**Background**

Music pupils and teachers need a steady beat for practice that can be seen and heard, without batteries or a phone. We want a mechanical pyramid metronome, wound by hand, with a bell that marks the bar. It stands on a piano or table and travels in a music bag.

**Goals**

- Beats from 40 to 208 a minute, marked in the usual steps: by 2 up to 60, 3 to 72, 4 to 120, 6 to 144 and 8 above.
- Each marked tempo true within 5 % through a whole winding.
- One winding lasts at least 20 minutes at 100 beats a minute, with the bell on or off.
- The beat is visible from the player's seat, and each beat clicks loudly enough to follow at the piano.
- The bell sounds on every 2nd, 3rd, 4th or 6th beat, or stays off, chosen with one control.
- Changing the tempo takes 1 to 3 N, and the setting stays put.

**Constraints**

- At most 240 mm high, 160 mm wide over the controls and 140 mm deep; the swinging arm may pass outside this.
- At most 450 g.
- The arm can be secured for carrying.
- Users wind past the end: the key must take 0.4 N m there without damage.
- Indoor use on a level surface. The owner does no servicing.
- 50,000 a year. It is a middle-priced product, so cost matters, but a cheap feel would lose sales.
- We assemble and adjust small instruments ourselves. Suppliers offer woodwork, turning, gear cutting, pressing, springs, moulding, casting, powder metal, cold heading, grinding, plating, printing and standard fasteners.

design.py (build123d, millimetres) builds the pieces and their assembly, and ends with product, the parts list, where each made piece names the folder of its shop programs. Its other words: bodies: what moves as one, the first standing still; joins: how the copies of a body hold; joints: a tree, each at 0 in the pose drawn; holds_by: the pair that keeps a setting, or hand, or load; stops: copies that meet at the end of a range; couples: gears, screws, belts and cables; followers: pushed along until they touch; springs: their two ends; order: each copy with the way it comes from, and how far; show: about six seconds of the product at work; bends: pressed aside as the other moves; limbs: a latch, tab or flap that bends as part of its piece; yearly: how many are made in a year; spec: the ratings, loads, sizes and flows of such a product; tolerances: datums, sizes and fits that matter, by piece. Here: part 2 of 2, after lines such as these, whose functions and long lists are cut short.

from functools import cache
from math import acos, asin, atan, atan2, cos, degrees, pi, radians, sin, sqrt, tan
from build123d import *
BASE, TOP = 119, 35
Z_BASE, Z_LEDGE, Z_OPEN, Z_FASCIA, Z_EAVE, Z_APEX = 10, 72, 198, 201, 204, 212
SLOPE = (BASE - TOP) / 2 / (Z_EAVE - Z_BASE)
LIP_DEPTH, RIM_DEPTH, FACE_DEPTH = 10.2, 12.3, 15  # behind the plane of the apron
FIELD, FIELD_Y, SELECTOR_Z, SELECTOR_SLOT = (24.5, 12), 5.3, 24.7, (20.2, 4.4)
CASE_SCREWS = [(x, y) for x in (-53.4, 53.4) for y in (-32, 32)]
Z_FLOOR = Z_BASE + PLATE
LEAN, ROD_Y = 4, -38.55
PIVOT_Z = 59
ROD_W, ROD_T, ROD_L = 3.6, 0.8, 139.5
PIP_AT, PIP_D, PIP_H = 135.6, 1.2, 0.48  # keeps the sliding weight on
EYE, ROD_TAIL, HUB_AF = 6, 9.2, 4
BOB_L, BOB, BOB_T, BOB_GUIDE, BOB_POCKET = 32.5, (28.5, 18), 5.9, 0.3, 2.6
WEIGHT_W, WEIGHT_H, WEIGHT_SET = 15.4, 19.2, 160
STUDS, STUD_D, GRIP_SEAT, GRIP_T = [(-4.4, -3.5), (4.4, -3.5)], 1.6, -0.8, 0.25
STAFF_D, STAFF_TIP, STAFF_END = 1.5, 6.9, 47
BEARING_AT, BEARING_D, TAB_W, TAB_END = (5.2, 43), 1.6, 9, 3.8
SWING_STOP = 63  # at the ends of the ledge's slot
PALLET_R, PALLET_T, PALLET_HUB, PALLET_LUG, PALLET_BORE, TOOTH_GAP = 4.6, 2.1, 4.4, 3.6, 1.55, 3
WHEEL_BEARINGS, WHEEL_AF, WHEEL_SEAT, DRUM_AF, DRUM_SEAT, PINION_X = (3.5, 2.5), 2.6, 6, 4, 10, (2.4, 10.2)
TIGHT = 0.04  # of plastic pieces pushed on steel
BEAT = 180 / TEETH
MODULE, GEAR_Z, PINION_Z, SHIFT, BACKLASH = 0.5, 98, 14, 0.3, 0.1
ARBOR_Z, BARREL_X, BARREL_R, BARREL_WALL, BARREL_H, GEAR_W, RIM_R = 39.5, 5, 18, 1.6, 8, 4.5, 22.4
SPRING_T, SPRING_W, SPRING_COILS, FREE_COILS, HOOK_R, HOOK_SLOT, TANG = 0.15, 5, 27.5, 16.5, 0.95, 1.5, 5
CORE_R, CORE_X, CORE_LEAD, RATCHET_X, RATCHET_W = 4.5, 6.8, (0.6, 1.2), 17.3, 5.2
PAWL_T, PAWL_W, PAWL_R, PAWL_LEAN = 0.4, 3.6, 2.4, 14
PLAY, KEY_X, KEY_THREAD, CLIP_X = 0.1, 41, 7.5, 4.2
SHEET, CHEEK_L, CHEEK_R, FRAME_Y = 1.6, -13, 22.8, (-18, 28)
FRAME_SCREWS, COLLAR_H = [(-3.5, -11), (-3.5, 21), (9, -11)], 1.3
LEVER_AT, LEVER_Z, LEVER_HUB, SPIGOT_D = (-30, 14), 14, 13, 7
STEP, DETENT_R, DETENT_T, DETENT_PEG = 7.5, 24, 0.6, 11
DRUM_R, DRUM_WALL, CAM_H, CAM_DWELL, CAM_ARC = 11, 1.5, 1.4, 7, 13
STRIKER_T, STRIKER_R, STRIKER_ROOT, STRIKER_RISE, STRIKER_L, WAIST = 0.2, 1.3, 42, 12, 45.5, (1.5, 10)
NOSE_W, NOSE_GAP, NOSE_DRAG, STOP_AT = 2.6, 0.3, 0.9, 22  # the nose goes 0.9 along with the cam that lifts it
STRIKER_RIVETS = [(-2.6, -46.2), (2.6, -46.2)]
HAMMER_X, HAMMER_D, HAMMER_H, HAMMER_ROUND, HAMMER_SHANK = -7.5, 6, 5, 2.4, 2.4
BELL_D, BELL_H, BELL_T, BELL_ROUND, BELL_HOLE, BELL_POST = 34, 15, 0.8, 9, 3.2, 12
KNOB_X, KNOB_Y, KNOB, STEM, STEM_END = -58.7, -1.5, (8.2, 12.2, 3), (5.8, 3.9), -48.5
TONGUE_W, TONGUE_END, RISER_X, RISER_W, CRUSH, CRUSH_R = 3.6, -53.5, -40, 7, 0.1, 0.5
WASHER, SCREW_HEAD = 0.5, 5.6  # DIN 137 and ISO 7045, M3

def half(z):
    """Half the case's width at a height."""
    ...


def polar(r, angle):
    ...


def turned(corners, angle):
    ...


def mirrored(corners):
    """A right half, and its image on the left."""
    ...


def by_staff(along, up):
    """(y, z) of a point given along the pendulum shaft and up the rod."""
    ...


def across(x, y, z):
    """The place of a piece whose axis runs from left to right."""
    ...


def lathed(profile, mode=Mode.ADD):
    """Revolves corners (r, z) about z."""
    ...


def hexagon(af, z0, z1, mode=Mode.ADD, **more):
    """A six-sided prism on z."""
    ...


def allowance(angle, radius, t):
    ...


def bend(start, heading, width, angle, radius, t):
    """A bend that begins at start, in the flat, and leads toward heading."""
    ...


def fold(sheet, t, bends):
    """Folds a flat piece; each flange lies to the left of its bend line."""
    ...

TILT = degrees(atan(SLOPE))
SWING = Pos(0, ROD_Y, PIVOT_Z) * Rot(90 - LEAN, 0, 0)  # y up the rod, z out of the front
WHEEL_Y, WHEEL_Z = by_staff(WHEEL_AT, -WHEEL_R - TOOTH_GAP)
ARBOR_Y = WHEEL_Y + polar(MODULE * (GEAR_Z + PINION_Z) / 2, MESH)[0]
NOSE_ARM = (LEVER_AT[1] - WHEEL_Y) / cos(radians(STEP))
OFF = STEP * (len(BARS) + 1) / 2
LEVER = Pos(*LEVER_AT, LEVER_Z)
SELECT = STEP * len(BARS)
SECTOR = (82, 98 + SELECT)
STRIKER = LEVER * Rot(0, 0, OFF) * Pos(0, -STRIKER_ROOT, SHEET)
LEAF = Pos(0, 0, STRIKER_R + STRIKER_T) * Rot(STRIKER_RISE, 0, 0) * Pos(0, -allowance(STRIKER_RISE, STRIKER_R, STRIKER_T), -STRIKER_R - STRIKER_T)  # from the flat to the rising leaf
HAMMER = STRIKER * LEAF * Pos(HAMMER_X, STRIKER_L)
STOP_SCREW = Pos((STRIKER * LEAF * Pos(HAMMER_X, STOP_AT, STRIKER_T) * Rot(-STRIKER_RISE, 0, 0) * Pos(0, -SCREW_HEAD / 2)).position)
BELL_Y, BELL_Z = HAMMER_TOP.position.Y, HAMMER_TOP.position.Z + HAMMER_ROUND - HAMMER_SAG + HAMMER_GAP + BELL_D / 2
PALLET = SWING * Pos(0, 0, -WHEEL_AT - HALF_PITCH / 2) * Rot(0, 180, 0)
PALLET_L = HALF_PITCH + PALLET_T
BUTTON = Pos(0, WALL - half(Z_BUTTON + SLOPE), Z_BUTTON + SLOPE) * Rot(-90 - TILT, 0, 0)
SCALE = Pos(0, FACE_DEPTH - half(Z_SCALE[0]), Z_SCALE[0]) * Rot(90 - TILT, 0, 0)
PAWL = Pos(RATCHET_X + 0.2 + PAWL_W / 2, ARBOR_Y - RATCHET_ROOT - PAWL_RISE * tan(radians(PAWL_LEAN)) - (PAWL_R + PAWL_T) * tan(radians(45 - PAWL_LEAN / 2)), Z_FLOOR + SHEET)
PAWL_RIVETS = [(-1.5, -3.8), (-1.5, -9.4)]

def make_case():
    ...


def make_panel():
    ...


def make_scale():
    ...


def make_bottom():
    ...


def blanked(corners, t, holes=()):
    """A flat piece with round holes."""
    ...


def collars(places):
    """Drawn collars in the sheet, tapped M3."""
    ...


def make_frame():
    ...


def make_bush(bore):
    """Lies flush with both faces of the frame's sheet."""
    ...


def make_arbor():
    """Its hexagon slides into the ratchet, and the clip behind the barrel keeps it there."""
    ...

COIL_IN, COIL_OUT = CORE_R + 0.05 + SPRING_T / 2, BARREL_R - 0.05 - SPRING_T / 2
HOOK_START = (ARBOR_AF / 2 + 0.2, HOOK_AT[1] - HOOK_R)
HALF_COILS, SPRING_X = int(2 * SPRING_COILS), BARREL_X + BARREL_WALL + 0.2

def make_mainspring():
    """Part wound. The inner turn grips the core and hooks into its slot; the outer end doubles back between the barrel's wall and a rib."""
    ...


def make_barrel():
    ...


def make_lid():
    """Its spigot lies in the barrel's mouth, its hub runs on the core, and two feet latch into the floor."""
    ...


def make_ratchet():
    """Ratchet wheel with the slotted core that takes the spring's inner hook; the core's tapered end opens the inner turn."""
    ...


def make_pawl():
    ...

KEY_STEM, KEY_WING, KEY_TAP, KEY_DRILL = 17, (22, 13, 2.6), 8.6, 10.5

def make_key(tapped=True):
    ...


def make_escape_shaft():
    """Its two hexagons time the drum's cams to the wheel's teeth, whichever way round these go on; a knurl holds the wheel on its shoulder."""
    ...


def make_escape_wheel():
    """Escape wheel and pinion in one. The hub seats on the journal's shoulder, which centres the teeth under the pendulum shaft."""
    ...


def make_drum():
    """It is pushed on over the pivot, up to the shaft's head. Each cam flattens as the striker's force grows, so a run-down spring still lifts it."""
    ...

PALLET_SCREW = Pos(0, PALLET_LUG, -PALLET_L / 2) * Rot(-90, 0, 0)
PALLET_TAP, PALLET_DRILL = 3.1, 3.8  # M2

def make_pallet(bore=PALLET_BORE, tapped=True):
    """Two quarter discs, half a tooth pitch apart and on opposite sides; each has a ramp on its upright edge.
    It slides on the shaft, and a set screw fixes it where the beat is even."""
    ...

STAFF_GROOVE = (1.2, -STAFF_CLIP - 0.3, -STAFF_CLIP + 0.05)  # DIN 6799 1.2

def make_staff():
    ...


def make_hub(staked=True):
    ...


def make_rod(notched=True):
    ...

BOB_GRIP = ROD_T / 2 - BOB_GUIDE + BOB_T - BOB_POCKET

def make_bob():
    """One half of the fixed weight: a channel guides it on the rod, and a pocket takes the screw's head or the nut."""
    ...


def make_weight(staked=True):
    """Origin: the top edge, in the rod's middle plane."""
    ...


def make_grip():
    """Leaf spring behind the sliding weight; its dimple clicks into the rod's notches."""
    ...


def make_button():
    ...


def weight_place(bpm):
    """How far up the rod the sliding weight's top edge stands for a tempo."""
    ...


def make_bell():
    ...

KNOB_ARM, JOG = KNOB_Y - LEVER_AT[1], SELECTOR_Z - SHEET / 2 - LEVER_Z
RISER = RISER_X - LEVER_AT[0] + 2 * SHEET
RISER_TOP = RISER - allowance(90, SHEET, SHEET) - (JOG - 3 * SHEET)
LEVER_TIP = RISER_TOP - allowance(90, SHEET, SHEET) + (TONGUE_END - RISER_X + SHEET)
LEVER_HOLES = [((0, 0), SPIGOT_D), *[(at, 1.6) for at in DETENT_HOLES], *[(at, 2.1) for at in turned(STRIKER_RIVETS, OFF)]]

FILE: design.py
STOP_HOLE, LOBE = tuple(STOP_SCREW.position - LEVER.position)[:2], HAMMER_X - 5.6

LEVER_FLAT = [
    *turned([(-5.8, -49.4, 2), (5.8, -49.4, 2), (5.8, -42, 2), (3, -39, 2), (3, -9, 3), (LEVER_HUB / 2, -4, 4), (LEVER_HUB / 2, 2, 4)], OFF),
    (*polar(9, SECTOR[0]), 3), (*polar(DETENT_R + 4, SECTOR[0]), 2), (*polar(DETENT_R + 5, sum(SECTOR) / 2), 15), (*polar(DETENT_R + 4, SECTOR[1]), 2), (*polar(10, SECTOR[1]), 2),
    (-LEVER_HUB / 2, 3, 4), (-LEVER_HUB / 2 + 1, KNOB_ARM + RISER_W / 2, 0.8), (LEVER_TIP + 8, KNOB_ARM + RISER_W / 2, 0.6), (LEVER_TIP + 7, KNOB_ARM + TONGUE_W / 2, 0.6), (LEVER_TIP, KNOB_ARM + TONGUE_W / 2, 0.6),
    (LEVER_TIP, KNOB_ARM - TONGUE_W / 2, 0.6), (LEVER_TIP + 7, KNOB_ARM - TONGUE_W / 2, 0.6), (LEVER_TIP + 8, KNOB_ARM - RISER_W / 2, 0.6), (*turned([(LOBE, (KNOB_ARM - RISER_W / 2 - LOBE * sin(radians(OFF))) / cos(radians(OFF)))], OFF)[0], 0.8),
    *turned([(LOBE, -28, 3), (-3, -30, 2), (-3, -39, 2), (-5.8, -42, 2)], OFF)]
LEVER_BENDS = [bend((at, KNOB_ARM), 180, RISER_W, angle, SHEET, SHEET) for at, angle in ((RISER_TOP, -90), (RISER, 90))]


def at_slot_end(way):
    """The lever's angle at which the knob's stem meets the front (-1) or rear (1) end of its slot."""
    x, y = half(SELECTOR_Z) - 0.2 + LEVER_AT[0], FIELD_Y + way * SELECTOR_SLOT[0] / 2 - LEVER_AT[1]
    return round(degrees(atan2(y, x) - asin((KNOB_ARM + way * (STEM[0] / 2 - 0.05)) / sqrt(x * x + y * y))), 1)


def make_lever():
    with BuildPart() as p:
        add(fold(blanked(LEVER_FLAT, SHEET, LEVER_HOLES), SHEET, LEVER_BENDS))
        collars([STOP_HOLE])
    return p.part


DETENT_FLAT = [(-DETENT_PEG - 3, -4, 2), (4, -4, 3), (4, DETENT_R + 3, 3), (-4, DETENT_R + 3, 3), (-4, 4, 1.5), (-DETENT_PEG - 3, 4, 2)]
DETENT_FIXING, DIMPLE = [((0, 0), 3.1), ((-DETENT_PEG, 0), 2.5)], (1.2, 0.7)


def make_detent():
    """Leaf spring that holds the lever down and clicks into its five holes."""
    d, h = DIMPLE
    with BuildPart() as p:
        add(blanked(DETENT_FLAT, DETENT_T, DETENT_FIXING))
        for z, mode in ((0, Mode.ADD), (DETENT_T, Mode.SUBTRACT)):
            with Locations((0, DETENT_R, z)):
                Cone(d / 2, d / 2 + h, h, align=(Align.CENTER, Align.CENTER, Align.MAX), mode=mode)
    return p.part


NOSE_AT = (STRIKER_ROOT - NOSE_ARM - STRIKER_R * (1 - sin(radians(STRIKER_RISE)))) / cos(radians(STRIKER_RISE))
NOSE_H = WHEEL_Z - DRUM_R - NOSE_GAP - (STRIKER * LEAF * Pos(0, NOSE_AT, STRIKER_R + STRIKER_T)).position.Z
NOSE_TIP = NOSE_AT + allowance(90 - STRIKER_RISE, STRIKER_R, STRIKER_T) + NOSE_H
STRIKER_HOLES = [*[((x, y + STRIKER_ROOT), 2.1) for x, y in STRIKER_RIVETS], ((HAMMER_X, STRIKER_L), HAMMER_SHANK + 0.1)]
STOP_SLOT = {"w": 4, "from": [HAMMER_X, STOP_AT - 3.7], "to": [HAMMER_X, STOP_AT - 2.9]}
STRIKER_ARM = mirrored([(3.7, STOP_AT + 1, 2), (2, STOP_AT + 4, 2), (2, STRIKER_L - 4, 1), (3, STRIKER_L - 2.5, 1), (3, STRIKER_L + 3, 2)])
STRIKER_FLAT = [
    (-5.8, -7.4, 1), (5.8, -7.4, 1), (5.8, -1, 1), (WAIST[0] / 2, -1, 0.6), (WAIST[0] / 2, WAIST[1], 1), (NOSE_W / 2, WAIST[1] + 1.5, 1),
    (NOSE_W / 2, NOSE_TIP + 0.15 - NOSE_W / 2), (0, NOSE_TIP + 0.15, 0.36), (-NOSE_W / 2, NOSE_TIP + 0.15 - NOSE_W / 2), (-NOSE_W / 2, NOSE_AT - 1, 0.5),
    (HAMMER_X + 3.7, NOSE_AT - 1, 0.5), *[(HAMMER_X + x, y, r) for x, y, r in STRIKER_ARM], (HAMMER_X - 3.7, WAIST[1] + 2, 3),
    (-WAIST[0] / 2, WAIST[1], 1), (-WAIST[0] / 2, -1, 0.6), (-5.8, -1, 1)]
STRIKER_BENDS = [bend((0, at), 90, width, angle, STRIKER_R, STRIKER_T) for at, width, angle in ((NOSE_AT, NOSE_W, 90 - STRIKER_RISE), (0, WAIST[0], STRIKER_RISE))]


def make_striker():
    """A stiff arm on a springy waist, which holds it up against the stop screw. A cam on its V-shaped nose draws the hammer back 3.8 mm."""
    with BuildPart() as p:
        add(blanked(STRIKER_FLAT, STRIKER_T, STRIKER_HOLES))
        with BuildSketch():
            SlotArc(Edge.make_line(STOP_SLOT["from"], STOP_SLOT["to"]), STOP_SLOT["w"])
        extrude(amount=STRIKER_T, mode=Mode.SUBTRACT)
    return fold(p.part, STRIKER_T, STRIKER_BENDS)


def hammer_profile(staked=True):
    shank = HAMMER_SHANK / 2
    tail = [(0, -0.6), (shank + 0.5, -0.6), (shank + 0.5, 0), (shank, 0)] if staked else [(0, -1.2), (shank, -1.2)]
    return [*tail, (shank, STRIKER_T), (HAMMER_D / 2, STRIKER_T), (HAMMER_D / 2, STRIKER_T + HAMMER_H, HAMMER_ROUND), (0, STRIKER_T + HAMMER_H)]


def make_hammer(staked=True):
    with BuildPart() as p:
        lathed(hammer_profile(staked))
    return p.part


KNOB_HEAD = Rot(-TILT, 0, 0)  # the oval head lies parallel to the wall


def make_knob():
    w, h, t = KNOB
    with BuildPart() as head:
        with BuildSketch(Plane.XZ) as section:
            with BuildLine():
                Polyline((0, t), (0, 0), (h / 2, 0), (h / 2 - 0.1, t - 1.2))
                TangentArc((0, t), (h / 2 - 0.1, t - 1.2), tangent=(1, 0))
            make_face()
            fillet(section.vertices().sort_by(Axis.X)[-2], 0.8)
        revolve(axis=Axis.Z)
    oval = scale(head.part, (w / h, 1, 1), about=(0, 0, 0))
    with BuildPart() as p:
        add(KNOB_HEAD * oval)
        with BuildSketch(Plane.XY.offset(0.8)):
            RectangleRounded(*STEM, 0.8)
        extrude(amount=KNOB_X - STEM_END - 0.8, taper=0.5)
        # crush ribs grip the lever's tongue; the knob pulls off to open the case
        with BuildSketch(Plane.XY.offset(KNOB_X - STEM_END)):
            Rectangle(TONGUE_W, SHEET + TIGHT)
            with GridLocations(TONGUE_W / 2, SHEET - CRUSH + 2 * CRUSH_R, 2, 2):
                Circle(CRUSH_R, mode=Mode.SUBTRACT)
        extrude(amount=STEM_END - TONGUE_END + 0.3, mode=Mode.SUBTRACT)
    return p.part


# Standard parts
def make_screw(length, tapping=False):
    """ISO 7045 M3, or a pan-head tapping screw 2.9."""
    r, head, point = (1.45, 2.75, 2.3) if tapping else (1.5, SCREW_HEAD / 2, 0.35)
    with BuildPart() as p:
        lathed([(0, -length), (0.3 if tapping else r - point, -length), (r, point - length), (r, 0), (head, 0), (head, 2.4, 1.2), (0, 2.4)])
    return p.part


def make_set_screw():
    """ISO 4026 M2x3."""
    with BuildPart() as p:
        lathed([(0, -3), (0.75, -3), (1, -2.75), (1, 0), (0, 0)])
        hexagon(0.9, -1.2, 0, Mode.SUBTRACT)
    return p.part


def make_nut():
    """ISO 4032 M3."""
    with BuildPart() as p:
        hexagon(5.5, 0, 2.4)
        Cylinder(1.5, 6, mode=Mode.SUBTRACT)
    return p.part


def make_rivet(d, grip):
    with BuildPart() as p:
        with BuildSketch(Plane.XZ):
            with BuildLine():
                Polyline((0.875 * d, 0), (d / 2, 0), (d / 2, -grip), (0.875 * d, -grip))
                TangentArc((0, 0.6 * d), (0.875 * d, 0), tangent=(1, 0))
                TangentArc((0, -grip - 0.6 * d), (0.875 * d, -grip), tangent=(1, 0))
                Line((0, 0.6 * d), (0, -grip - 0.6 * d))
            make_face()
        revolve(axis=Axis.Z)
    return p.part


def make_standoff():
    with BuildPart() as p:
        lathed([(1.5, 0), (2.1, 0), (2.1, BELL_POST), (1.5, BELL_POST)])
    return p.part


def make_washer():
    with BuildPart() as p:
        lathed([(1.6, 0), (3.5, 0), (3.5, WASHER), (1.6, WASHER)])
    return p.part


def make_clip(groove, outside, t):
    """DIN 6799."""
    with BuildPart() as p:
        with BuildSketch():
            Circle(outside / 2)
            Circle(groove / 2, mode=Mode.SUBTRACT)
            Rectangle(outside, 0.84 * groove, align=(Align.MIN, Align.CENTER), mode=Mode.SUBTRACT)
        extrude(amount=t)
    return p.part


WEIGHT_AT = weight_place(WEIGHT_SET)

if __name__ == "__main__":
    bob, tapping, screw, washer = make_bob(), make_screw(9.5, True), make_screw(6), make_washer()

    on_arbor = lambda x: across(x, ARBOR_Y, ARBOR_Z)
    on_wheel, on_bell = across(0, WHEEL_Y, WHEEL_Z), across(CHEEK_L, BELL_Y, BELL_Z) * Rot(180, 0, 0)
    slider, over = SWING * Pos(0, WEIGHT_AT), Rot(0, 180, 0)
    screw_seats = [*[Pos(x, y, Z_BASE) * over for x, y in FRAME_SCREWS], on_bell * Pos(0, 0, BELL_POST + BELL_T)]

    assembly = Compound(children=[
        Location() * make_case(),  # Case-1
        Location() * make_panel(),  # Panel-1
        SCALE * make_scale(),  # Scale-1
        Location() * make_bottom(),  # Bottom-1
        BUTTON * make_button(),  # Sound button-1
        Pos(0, 0, Z_FLOOR) * make_frame(),  # Frame-1
        *[SWING * Pos(0, 0, -at - SHEET) * make_bush(BEARING_D) for at in BEARING_AT],  # Pendulum bush
        across(CHEEK_L - SHEET, WHEEL_Y, WHEEL_Z) * make_bush(WHEEL_BEARINGS[0]),  # Left escape bush-1
        across(CHEEK_R, WHEEL_Y, WHEEL_Z) * make_bush(WHEEL_BEARINGS[1]),  # Right escape bush-1
        on_arbor(0) * Rot(0, 0, 30) * make_arbor(),  # Arbor-1
        on_arbor(CORE_X) * make_ratchet(),  # Ratchet-1
        on_arbor(BARREL_X) * make_barrel(),  # Barrel-1
        on_arbor(SPRING_X) * make_mainspring(),  # Mainspring-1
        on_arbor(BARREL_X + BARREL_H) * make_lid(),  # Barrel lid-1
        on_arbor(CLIP_X) * make_clip(3.2, 7, 0.6),  # Clip-1
        on_arbor(KEY_X) * make_key(),  # Key-1
        PAWL * make_pawl(),  # Pawl-1
        *[PAWL * Pos(x, y, PAWL_T) * make_rivet(2, SHEET + PAWL_T) for x, y in PAWL_RIVETS],  # Pawl rivet
        on_wheel * make_escape_shaft(),  # Escape shaft-1
        on_wheel * make_escape_wheel(),  # Escape wheel-1
        on_wheel * make_drum(),  # Bell drum-1
        SWING * make_staff(),  # Pendulum shaft-1
        SWING * Pos(0, 0, STAFF_GROOVE[1]) * Rot(0, 0, -90) * make_clip(1.2, 3, 0.3),  # Shaft clip-1
        PALLET * make_pallet(),  # Pallet-1
        PALLET * PALLET_SCREW * Pos(0, 0, STAFF_D / 2 + 3.01 - PALLET_LUG) * make_set_screw(),  # Set screw-1
        SWING * make_hub(),  # Rod hub-1
        SWING * Pos(0, 0, -ROD_T / 2) * make_rod(),  # Rod-1
        *[SWING * Pos(0, -BOB_L) * side * Pos(0, 0, ROD_T / 2 - BOB_GUIDE) * bob for side in (Location(), over)],  # Fixed weight
        SWING * Pos(0, -BOB_L, BOB_GRIP) * make_screw(10),  # Weight screw, thread lock-1
        SWING * Pos(0, -BOB_L, -BOB_GRIP) * over * make_nut(),  # Weight nut-1
        slider * make_weight(),  # Sliding weight-1
        slider * Pos(0, 0, GRIP_SEAT - GRIP_T) * make_grip(),  # Weight spring-1
        on_bell * make_standoff(),  # Bell post-1
        on_bell * Pos(0, 0, BELL_POST) * make_bell(),  # Bell-1
        LEVER * make_lever(),  # Selector lever-1
        LEVER * Pos(0, 0, SHEET + 0.15) * make_detent(),  # Detent spring-1
        STRIKER * make_striker(),  # Striker-1
        *[STRIKER * Pos(x, y + STRIKER_ROOT, STRIKER_T) * make_rivet(2, SHEET + STRIKER_T) for x, y in STRIKER_RIVETS],  # Striker rivet
        HAMMER * make_hammer(),  # Hammer-1
        STOP_SCREW * screw,  # Stop screw, thread lock-1
        Location(Plane((KNOB_X, KNOB_Y, SELECTOR_Z), x_dir=(0, -1, 0), z_dir=(-1, 0, 0))) * make_knob(),  # Knob-1
        *[at * washer for at in screw_seats],  # Spring washer
        *[at * Pos(0, 0, WASHER) * screw for at in screw_seats],  # Screw
        *[Pos(x, y, Z_BASE) * over * tapping for x, y in CASE_SCREWS],  # Tapping screw
        LEVER * Pos(0, 0, SHEET + 0.15 + DETENT_T) * tapping,  # Tapping screw-5
    ])

TEMPO_RANGE = [EYE + WEIGHT_H - WEIGHT_AT, PIP_AT - PIP_D / 2 - WEIGHT_AT]
SELECT_RANGE = [at_slot_end(-1), at_slot_end(1)]
WINDING = [0, ARBOR_Y, ARBOR_Z]
ROD_WAY = [0, *reversed(polar(1, LEAN))]
STAFF_WAY = [0, *polar(1, -LEAN)]
made = lambda folder, material, finish, **more: {"folder": folder, "material": material, "finish": finish, **more}
put = lambda copies, way=None, travel=30, **more: {"put": copies if isinstance(copies, list) else [copies], **({"from": way, "travel": travel} if way else {}), **more}
numbered = lambda name, *numbers: [f"{name}-{n}" for n in numbers]
UP, DOWN, LEFT, RIGHT, FRONT, REAR = [0, 0, 1], [0, 0, -1], [-1, 0, 0], [1, 0, 0], [0, -1, 0], [0, 1, 0]
AHEAD = [-v for v in STAFF_WAY]

product = {
    "name": "Mechanical pyramid metronome with bell",
    "yearly": 50000,
    "pieces": {
        "Case": made("case", "ABS", "#5e342b paint", inside="black plastic"),
        "Panel": made("panel", "ABS", "black plastic"),
        "Scale": made("scale", "ABS", "white plastic"),
        "Bottom": made("bottom", "ABS", "black plastic"),
        "Sound button": made("sound_button", "steel DC01", "zinc steel"),
        "Frame": made("frame", "steel DC01", "zinc steel"),
        "Pendulum bush": made("pendulum_bush", "sintered bronze", "brass"),
        "Left escape bush": made("left_escape_bush", "sintered bronze", "brass"),
        "Right escape bush": made("right_escape_bush", "sintered bronze", "brass"),
        "Arbor": made("arbor", "cold-heading steel C10C", "zinc steel", threads=[{"male": True, "d": 4, "pitch": 0.7, "from": [0, 0, KEY_X + 0.8], "to": [0, 0, KEY_X + KEY_THREAD]}]),
        "Ratchet": made("ratchet", "sintered steel", "blackened steel"),
        "Barrel": made("barrel", "acetal (POM)", "white plastic"),
        "Mainspring": made("mainspring", "spring steel", "blackened steel", flexible=True),
        "Barrel lid": made("barrel_lid", "acetal (POM)", "white plastic"),
        "Key": made("key", "zinc", "chrome", threads=[{"male": False, "d": 4, "pitch": 0.7, "from": [0, 0, 0], "to": [0, 0, KEY_TAP]}]),
        "Pawl": made("pawl", "stainless spring steel 301", "stainless steel"),
        "Escape shaft": made("escape_shaft", "cold-heading steel C10C", "zinc steel"),
        "Escape wheel": made("escape_wheel", "acetal (POM)", "#e8e0c8 plastic"),
        "Bell drum": made("bell_drum", "acetal (POM)", "white plastic"),
        "Pendulum shaft": made("pendulum_shaft", "stainless steel 420", "stainless steel"),
        "Pallet": made("pallet", "sintered steel", "blackened steel", threads=[{"male": False, "d": 2, "pitch": 0.4, "from": [0, PALLET_LUG, -PALLET_L / 2], "to": [0, PALLET_LUG - PALLET_TAP, -PALLET_L / 2]}]),
        "Rod hub": made("rod_hub", "brass C260", "brass", set=True),
        "Rod": made("rod", "stainless spring steel 301", "stainless steel"),
        "Fixed weight": made("fixed_weight", "zinc", "zinc"),
        "Sliding weight": made("sliding_weight", "zinc", "chrome", set=True),
        "Weight spring": made("weight_spring", "stainless spring steel 301", "stainless steel", flexible=True),
        "Bell": made("bell", "steel DC01", "nickel"),
        "Selector lever": made("selector_lever", "steel DC01", "zinc steel"),
        "Detent spring": made("detent_spring", "stainless spring steel 301", "stainless steel", flexible=True),
        "Striker": made("striker", "stainless spring steel 301", "stainless steel"),
        "Hammer": made("hammer", "brass C260", "brass", set=True),
        "Knob": made("knob", "ABS", "chrome"),
        "Clip": {"bought": "DIN6799 3.2"},
        "Pawl rivet": {"bought": "RIVET 2x2"},
        "Striker rivet": {"bought": "RIVET 2x1.8"},
        "Shaft clip": {"bought": "E-clip DIN 6799 size 1.2", "material": "spring steel", "finish": "blackened steel"},
        "Set screw": {"bought": "ISO4026 M2x3"},
        "Weight screw, thread lock": {"bought": "ISO7045 M3x10"},
        "Weight nut": {"bought": "ISO4032 M3"},
        "Stop screw, thread lock": {"bought": "ISO7045 M3x6"},
        "Bell post": {"bought": "STANDOFF M3x12"},
        "Spring washer": {"bought": "DIN137 M3"},
        "Screw": {"bought": "ISO7045 M3x6"},
        "Tapping screw": {"bought": "TAPPING 2.9x9.5"},
    },
    "bodies": {
        "case": [],
        "arbor": ["Arbor-1", "Ratchet-1", "Clip-1", "Key-1"],
        "barrel": ["Barrel-1", "Barrel lid-1", "Mainspring-1"],  # the spring's inner end turns with the arbor
        "wheel": ["Escape shaft-1", "Escape wheel-1", "Bell drum-1"],
        "pendulum": ["Pendulum shaft-1", "Shaft clip-1", "Pallet-1", "Set screw-1", "Rod hub-1", "Rod-1", "Fixed weight-1", "Fixed weight-2", "Weight screw, thread lock-1", "Weight nut-1"],
        "weight": ["Sliding weight-1", "Weight spring-1"],
        "selector": ["Selector lever-1", "Knob-1", "Striker-1", "Striker rivet-1", "Striker rivet-2", "Hammer-1", "Stop screw, thread lock-1"],
    },
    "joins": [
        ["Panel-1", "Case-1", "glue"], ["Scale-1", "Panel-1", "glue"], ["Sound button-1", "Case-1", "glue"],
        ["Bell post-1", "Frame-1", "press"],  # self-clinching: the sheet flows into its groove
        ["Pendulum bush-1", "Frame-1", "press"], ["Pendulum bush-2", "Frame-1", "press"],
        ["Left escape bush-1", "Frame-1", "press"], ["Right escape bush-1", "Frame-1", "press"],
        ["Barrel lid-1", "Barrel-1", "snap"],
        ["Escape wheel-1", "Escape shaft-1", "press"], ["Bell drum-1", "Escape shaft-1", "press"],
        ["Rod hub-1", "Pendulum shaft-1", "press"], ["Rod hub-1", "Rod-1", "stake"],
        ["Sliding weight-1", "Weight spring-1", "stake"], ["Hammer-1", "Striker-1", "stake"], ["Knob-1", "Selector lever-1", "press"],
    ],
    "joints": [
        # clockwise only, until the spring is coiled tight after about 22 turns; turned back, the key unscrews
        {"name": "wind", "type": "hinge", "on": "case", "moves": "arbor", "at": WINDING, "axis": LEFT, "holds_by": ["Pawl-1", "Ratchet-1"]},
        {"name": "barrel", "type": "hinge", "on": "case", "moves": "barrel", "at": WINDING, "axis": LEFT},
        {"name": "escape", "type": "hinge", "on": "case", "moves": "wheel", "at": [0, WHEEL_Y, WHEEL_Z], "axis": RIGHT},
        {"name": "swing", "type": "hinge", "on": "case", "moves": "pendulum", "at": [0, ROD_Y, PIVOT_Z], "axis": STAFF_WAY, "range": [-SWING_STOP, SWING_STOP]},
        {"name": "tempo", "type": "slide", "on": "pendulum", "moves": "weight", "at": [0, *by_staff(0, WEIGHT_AT)], "axis": ROD_WAY, "range": TEMPO_RANGE, "holds_by": ["Weight spring-1", "Rod-1"]},
        {"name": "select", "type": "hinge", "on": "case", "moves": "selector", "at": [*LEVER_AT, LEVER_Z], "axis": DOWN, "range": SELECT_RANGE, "holds_by": ["Detent spring-1", "Selector lever-1"]},
    ],
    "stops": [
        *[{"joint": "swing", "at": at, "between": ["Sliding weight-1", "Case-1"]} for at in (-SWING_STOP, SWING_STOP)],
        *[{"joint": "tempo", "at": at, "between": ["Sliding weight-1", "Rod-1"]} for at in TEMPO_RANGE],
        *[{"joint": "select", "at": at, "between": ["Knob-1", "Case-1"]} for at in SELECT_RANGE],
    ],
    # the barrel drives the pinion, and the escapement only sets the pace
    "couples": [{"follows": "barrel", "drive": "escape", "ratio": PINION_Z / GEAR_Z, "between": ["Barrel-1", "Escape wheel-1"]}],
    "limbs": [
        {"name": "click", "of": "Pawl-1", "box": [[-5, -1, 6], [5, 12, 30]], "at": (PAWL * Pos(0, 2.5, 6)).position, "axis": RIGHT, "range": [0, 5]},
        {"name": "strike", "of": "Striker-1", "box": [[-13, 4.5, -2], [9, 60, 20]], "at": (STRIKER * Pos(0, 4.5, 1)).position, "axis": [*polar(-1, OFF), 0], "range": [0, 8], "with": ["Hammer-1"]},
    ],
    "followers": [
        {"joint": "escape", "between": ["Escape wheel-1", "Pallet-1"], "toward": 1, "runs_on": 2 * BEAT},  # each landing's blow passes along the shaft to the sound button
        {"joint": "click", "between": ["click", "Ratchet-1"], "toward": -1},
        # let go, the arm whips on past its rest and the hammer hits the bell
        {"joint": "strike", "between": ["strike", "Bell drum-1"], "toward": -1},
    ],
    "bends": [["Detent spring-1", "Selector lever-1"], ["Weight spring-1", "Rod-1"]],
    "springs": [{"copy": "Mainspring-1", "from": ["arbor", [SPRING_X + SPRING_W / 2, ARBOR_Y + HOOK_START[0], ARBOR_Z + HOOK_START[1]]], "to": ["barrel", [SPRING_X + SPRING_W / 2, ARBOR_Y - COIL_OUT - 2 * HOOK_R, ARBOR_Z + TANG]]}],
    "order": [
        # the spring is coiled up and goes in from a winder's sleeve
        {"group": "motor", "steps": [put("Barrel-1"), put("Mainspring-1", RIGHT), put("Barrel lid-1", RIGHT), put("Ratchet-1", RIGHT)]},
        # the shaft goes into the hub tip first, held in a collet behind its seat, so no journal passes a tight bore
        {"group": "pendulum", "steps": [
            put("Rod-1"), put("Rod hub-1", STAFF_WAY), put("Pendulum shaft-1", STAFF_WAY, 15),
            put("Fixed weight-1", AHEAD), put("Fixed weight-2", STAFF_WAY), put("Weight nut-1", STAFF_WAY), put("Weight screw, thread lock-1", AHEAD),
            put("Sliding weight-1", AHEAD), put("Weight spring-1", STAFF_WAY)]},
        {"group": "drum", "steps": [put("Escape shaft-1"), put("Bell drum-1", RIGHT, 70)]},
        # spring and gear are greased; both pallets and all six bearings get a drop of clock oil
        {"group": "movement", "steps": [
            put("Frame-1"), put("Pendulum bush-1", AHEAD), put("Pendulum bush-2", STAFF_WAY), put("Left escape bush-1", LEFT), put("Right escape bush-1", RIGHT),
            put("Bell post-1", RIGHT, 14), put("Pawl-1", UP, 60), put(numbered("Pawl rivet", 1, 2), DOWN),
            put("@motor", REAR, 60), put("Arbor-1", RIGHT, 70), put("Clip-1", FRONT, 8),
            put("Escape wheel-1", FRONT, 50), put("@drum", LEFT, 60),
            put("Pallet-1", ROD_WAY), put("@pendulum", AHEAD, 60), put("Shaft clip-1", ROD_WAY, 8), put("Set screw-1", ROD_WAY, 8),
            put("Bell-1", LEFT), put("Spring washer-4", LEFT), put("Screw-4", LEFT)]},
        {"group": "selector", "steps": [put("Striker-1"), put("Hammer-1", UP), put("Selector lever-1", DOWN), put(numbered("Striker rivet", 1, 2), UP), put("Stop screw, thread lock-1", UP)]},
        {"group": "front", "steps": [put("Panel-1"), put("Scale-1", FRONT)]},
        {"group": "housing", "steps": [put("Case-1"), put("Sound button-1", [0, 1, -SLOPE], 10), put("@front", path=[[0, -2.5, 0], [0, -1, 4], [0, -60, 0]], turn={"at": [0, LIP_DEPTH - half(Z_LEDGE), Z_LEDGE], "axis": RIGHT, "angle": 15})]},
        put("Bottom-1"), put("@selector", UP), put("Detent spring-1", UP, 5), put("Tapping screw-5", UP, 12),
        put("@movement", UP, 60), put(numbered("Spring washer", 1, 2, 3), DOWN), put(numbered("Screw", 1, 2, 3), DOWN),
        # run open on a timing machine: the pallet is turned until the beat is even, the fixed weight slid until 40 is true, and the stop screw sets the hammer's gap
        put("@housing", ROD_WAY, 220), put(numbered("Tapping screw", 1, 2, 3, 4), DOWN), put("Knob-1", LEFT), put("Key-1", RIGHT),
    ],
    "spec": {"size": [None, BASE, Z_APEX], "grams": 380, "loads": [{"joint": "wind", "newton_metres": 0.4}]},
    "tolerances": {
        "Pendulum shaft": {"features": [{"at": [STAFF_D / 2 + 0.01, 0, -10], "size": "js6", "ra": 0.2}, {"at": [STAFF_GROOVE[0] / 2, 0, sum(STAFF_GROOVE[1:]) / 2], "size": "h11"}]},
        "Rod hub": {"features": [{"at": [0, 0, -2], "d": STAFF_D, "size": "H6"}]},
    },
    "show": [
        {"move": {"wind": 360}, "seconds": 1},
        {"move": {"tempo": weight_place(120) - WEIGHT_AT, "select": SELECT}, "seconds": 1},
        {"move": {"swing": 28}, "seconds": 0.4},
        *[{"move": {"swing": 28 * (-1) ** k}, "seconds": 0.5} for k in range(1, 8)],
        {"move": {"swing": 0}, "seconds": 0.3},
    ],
}
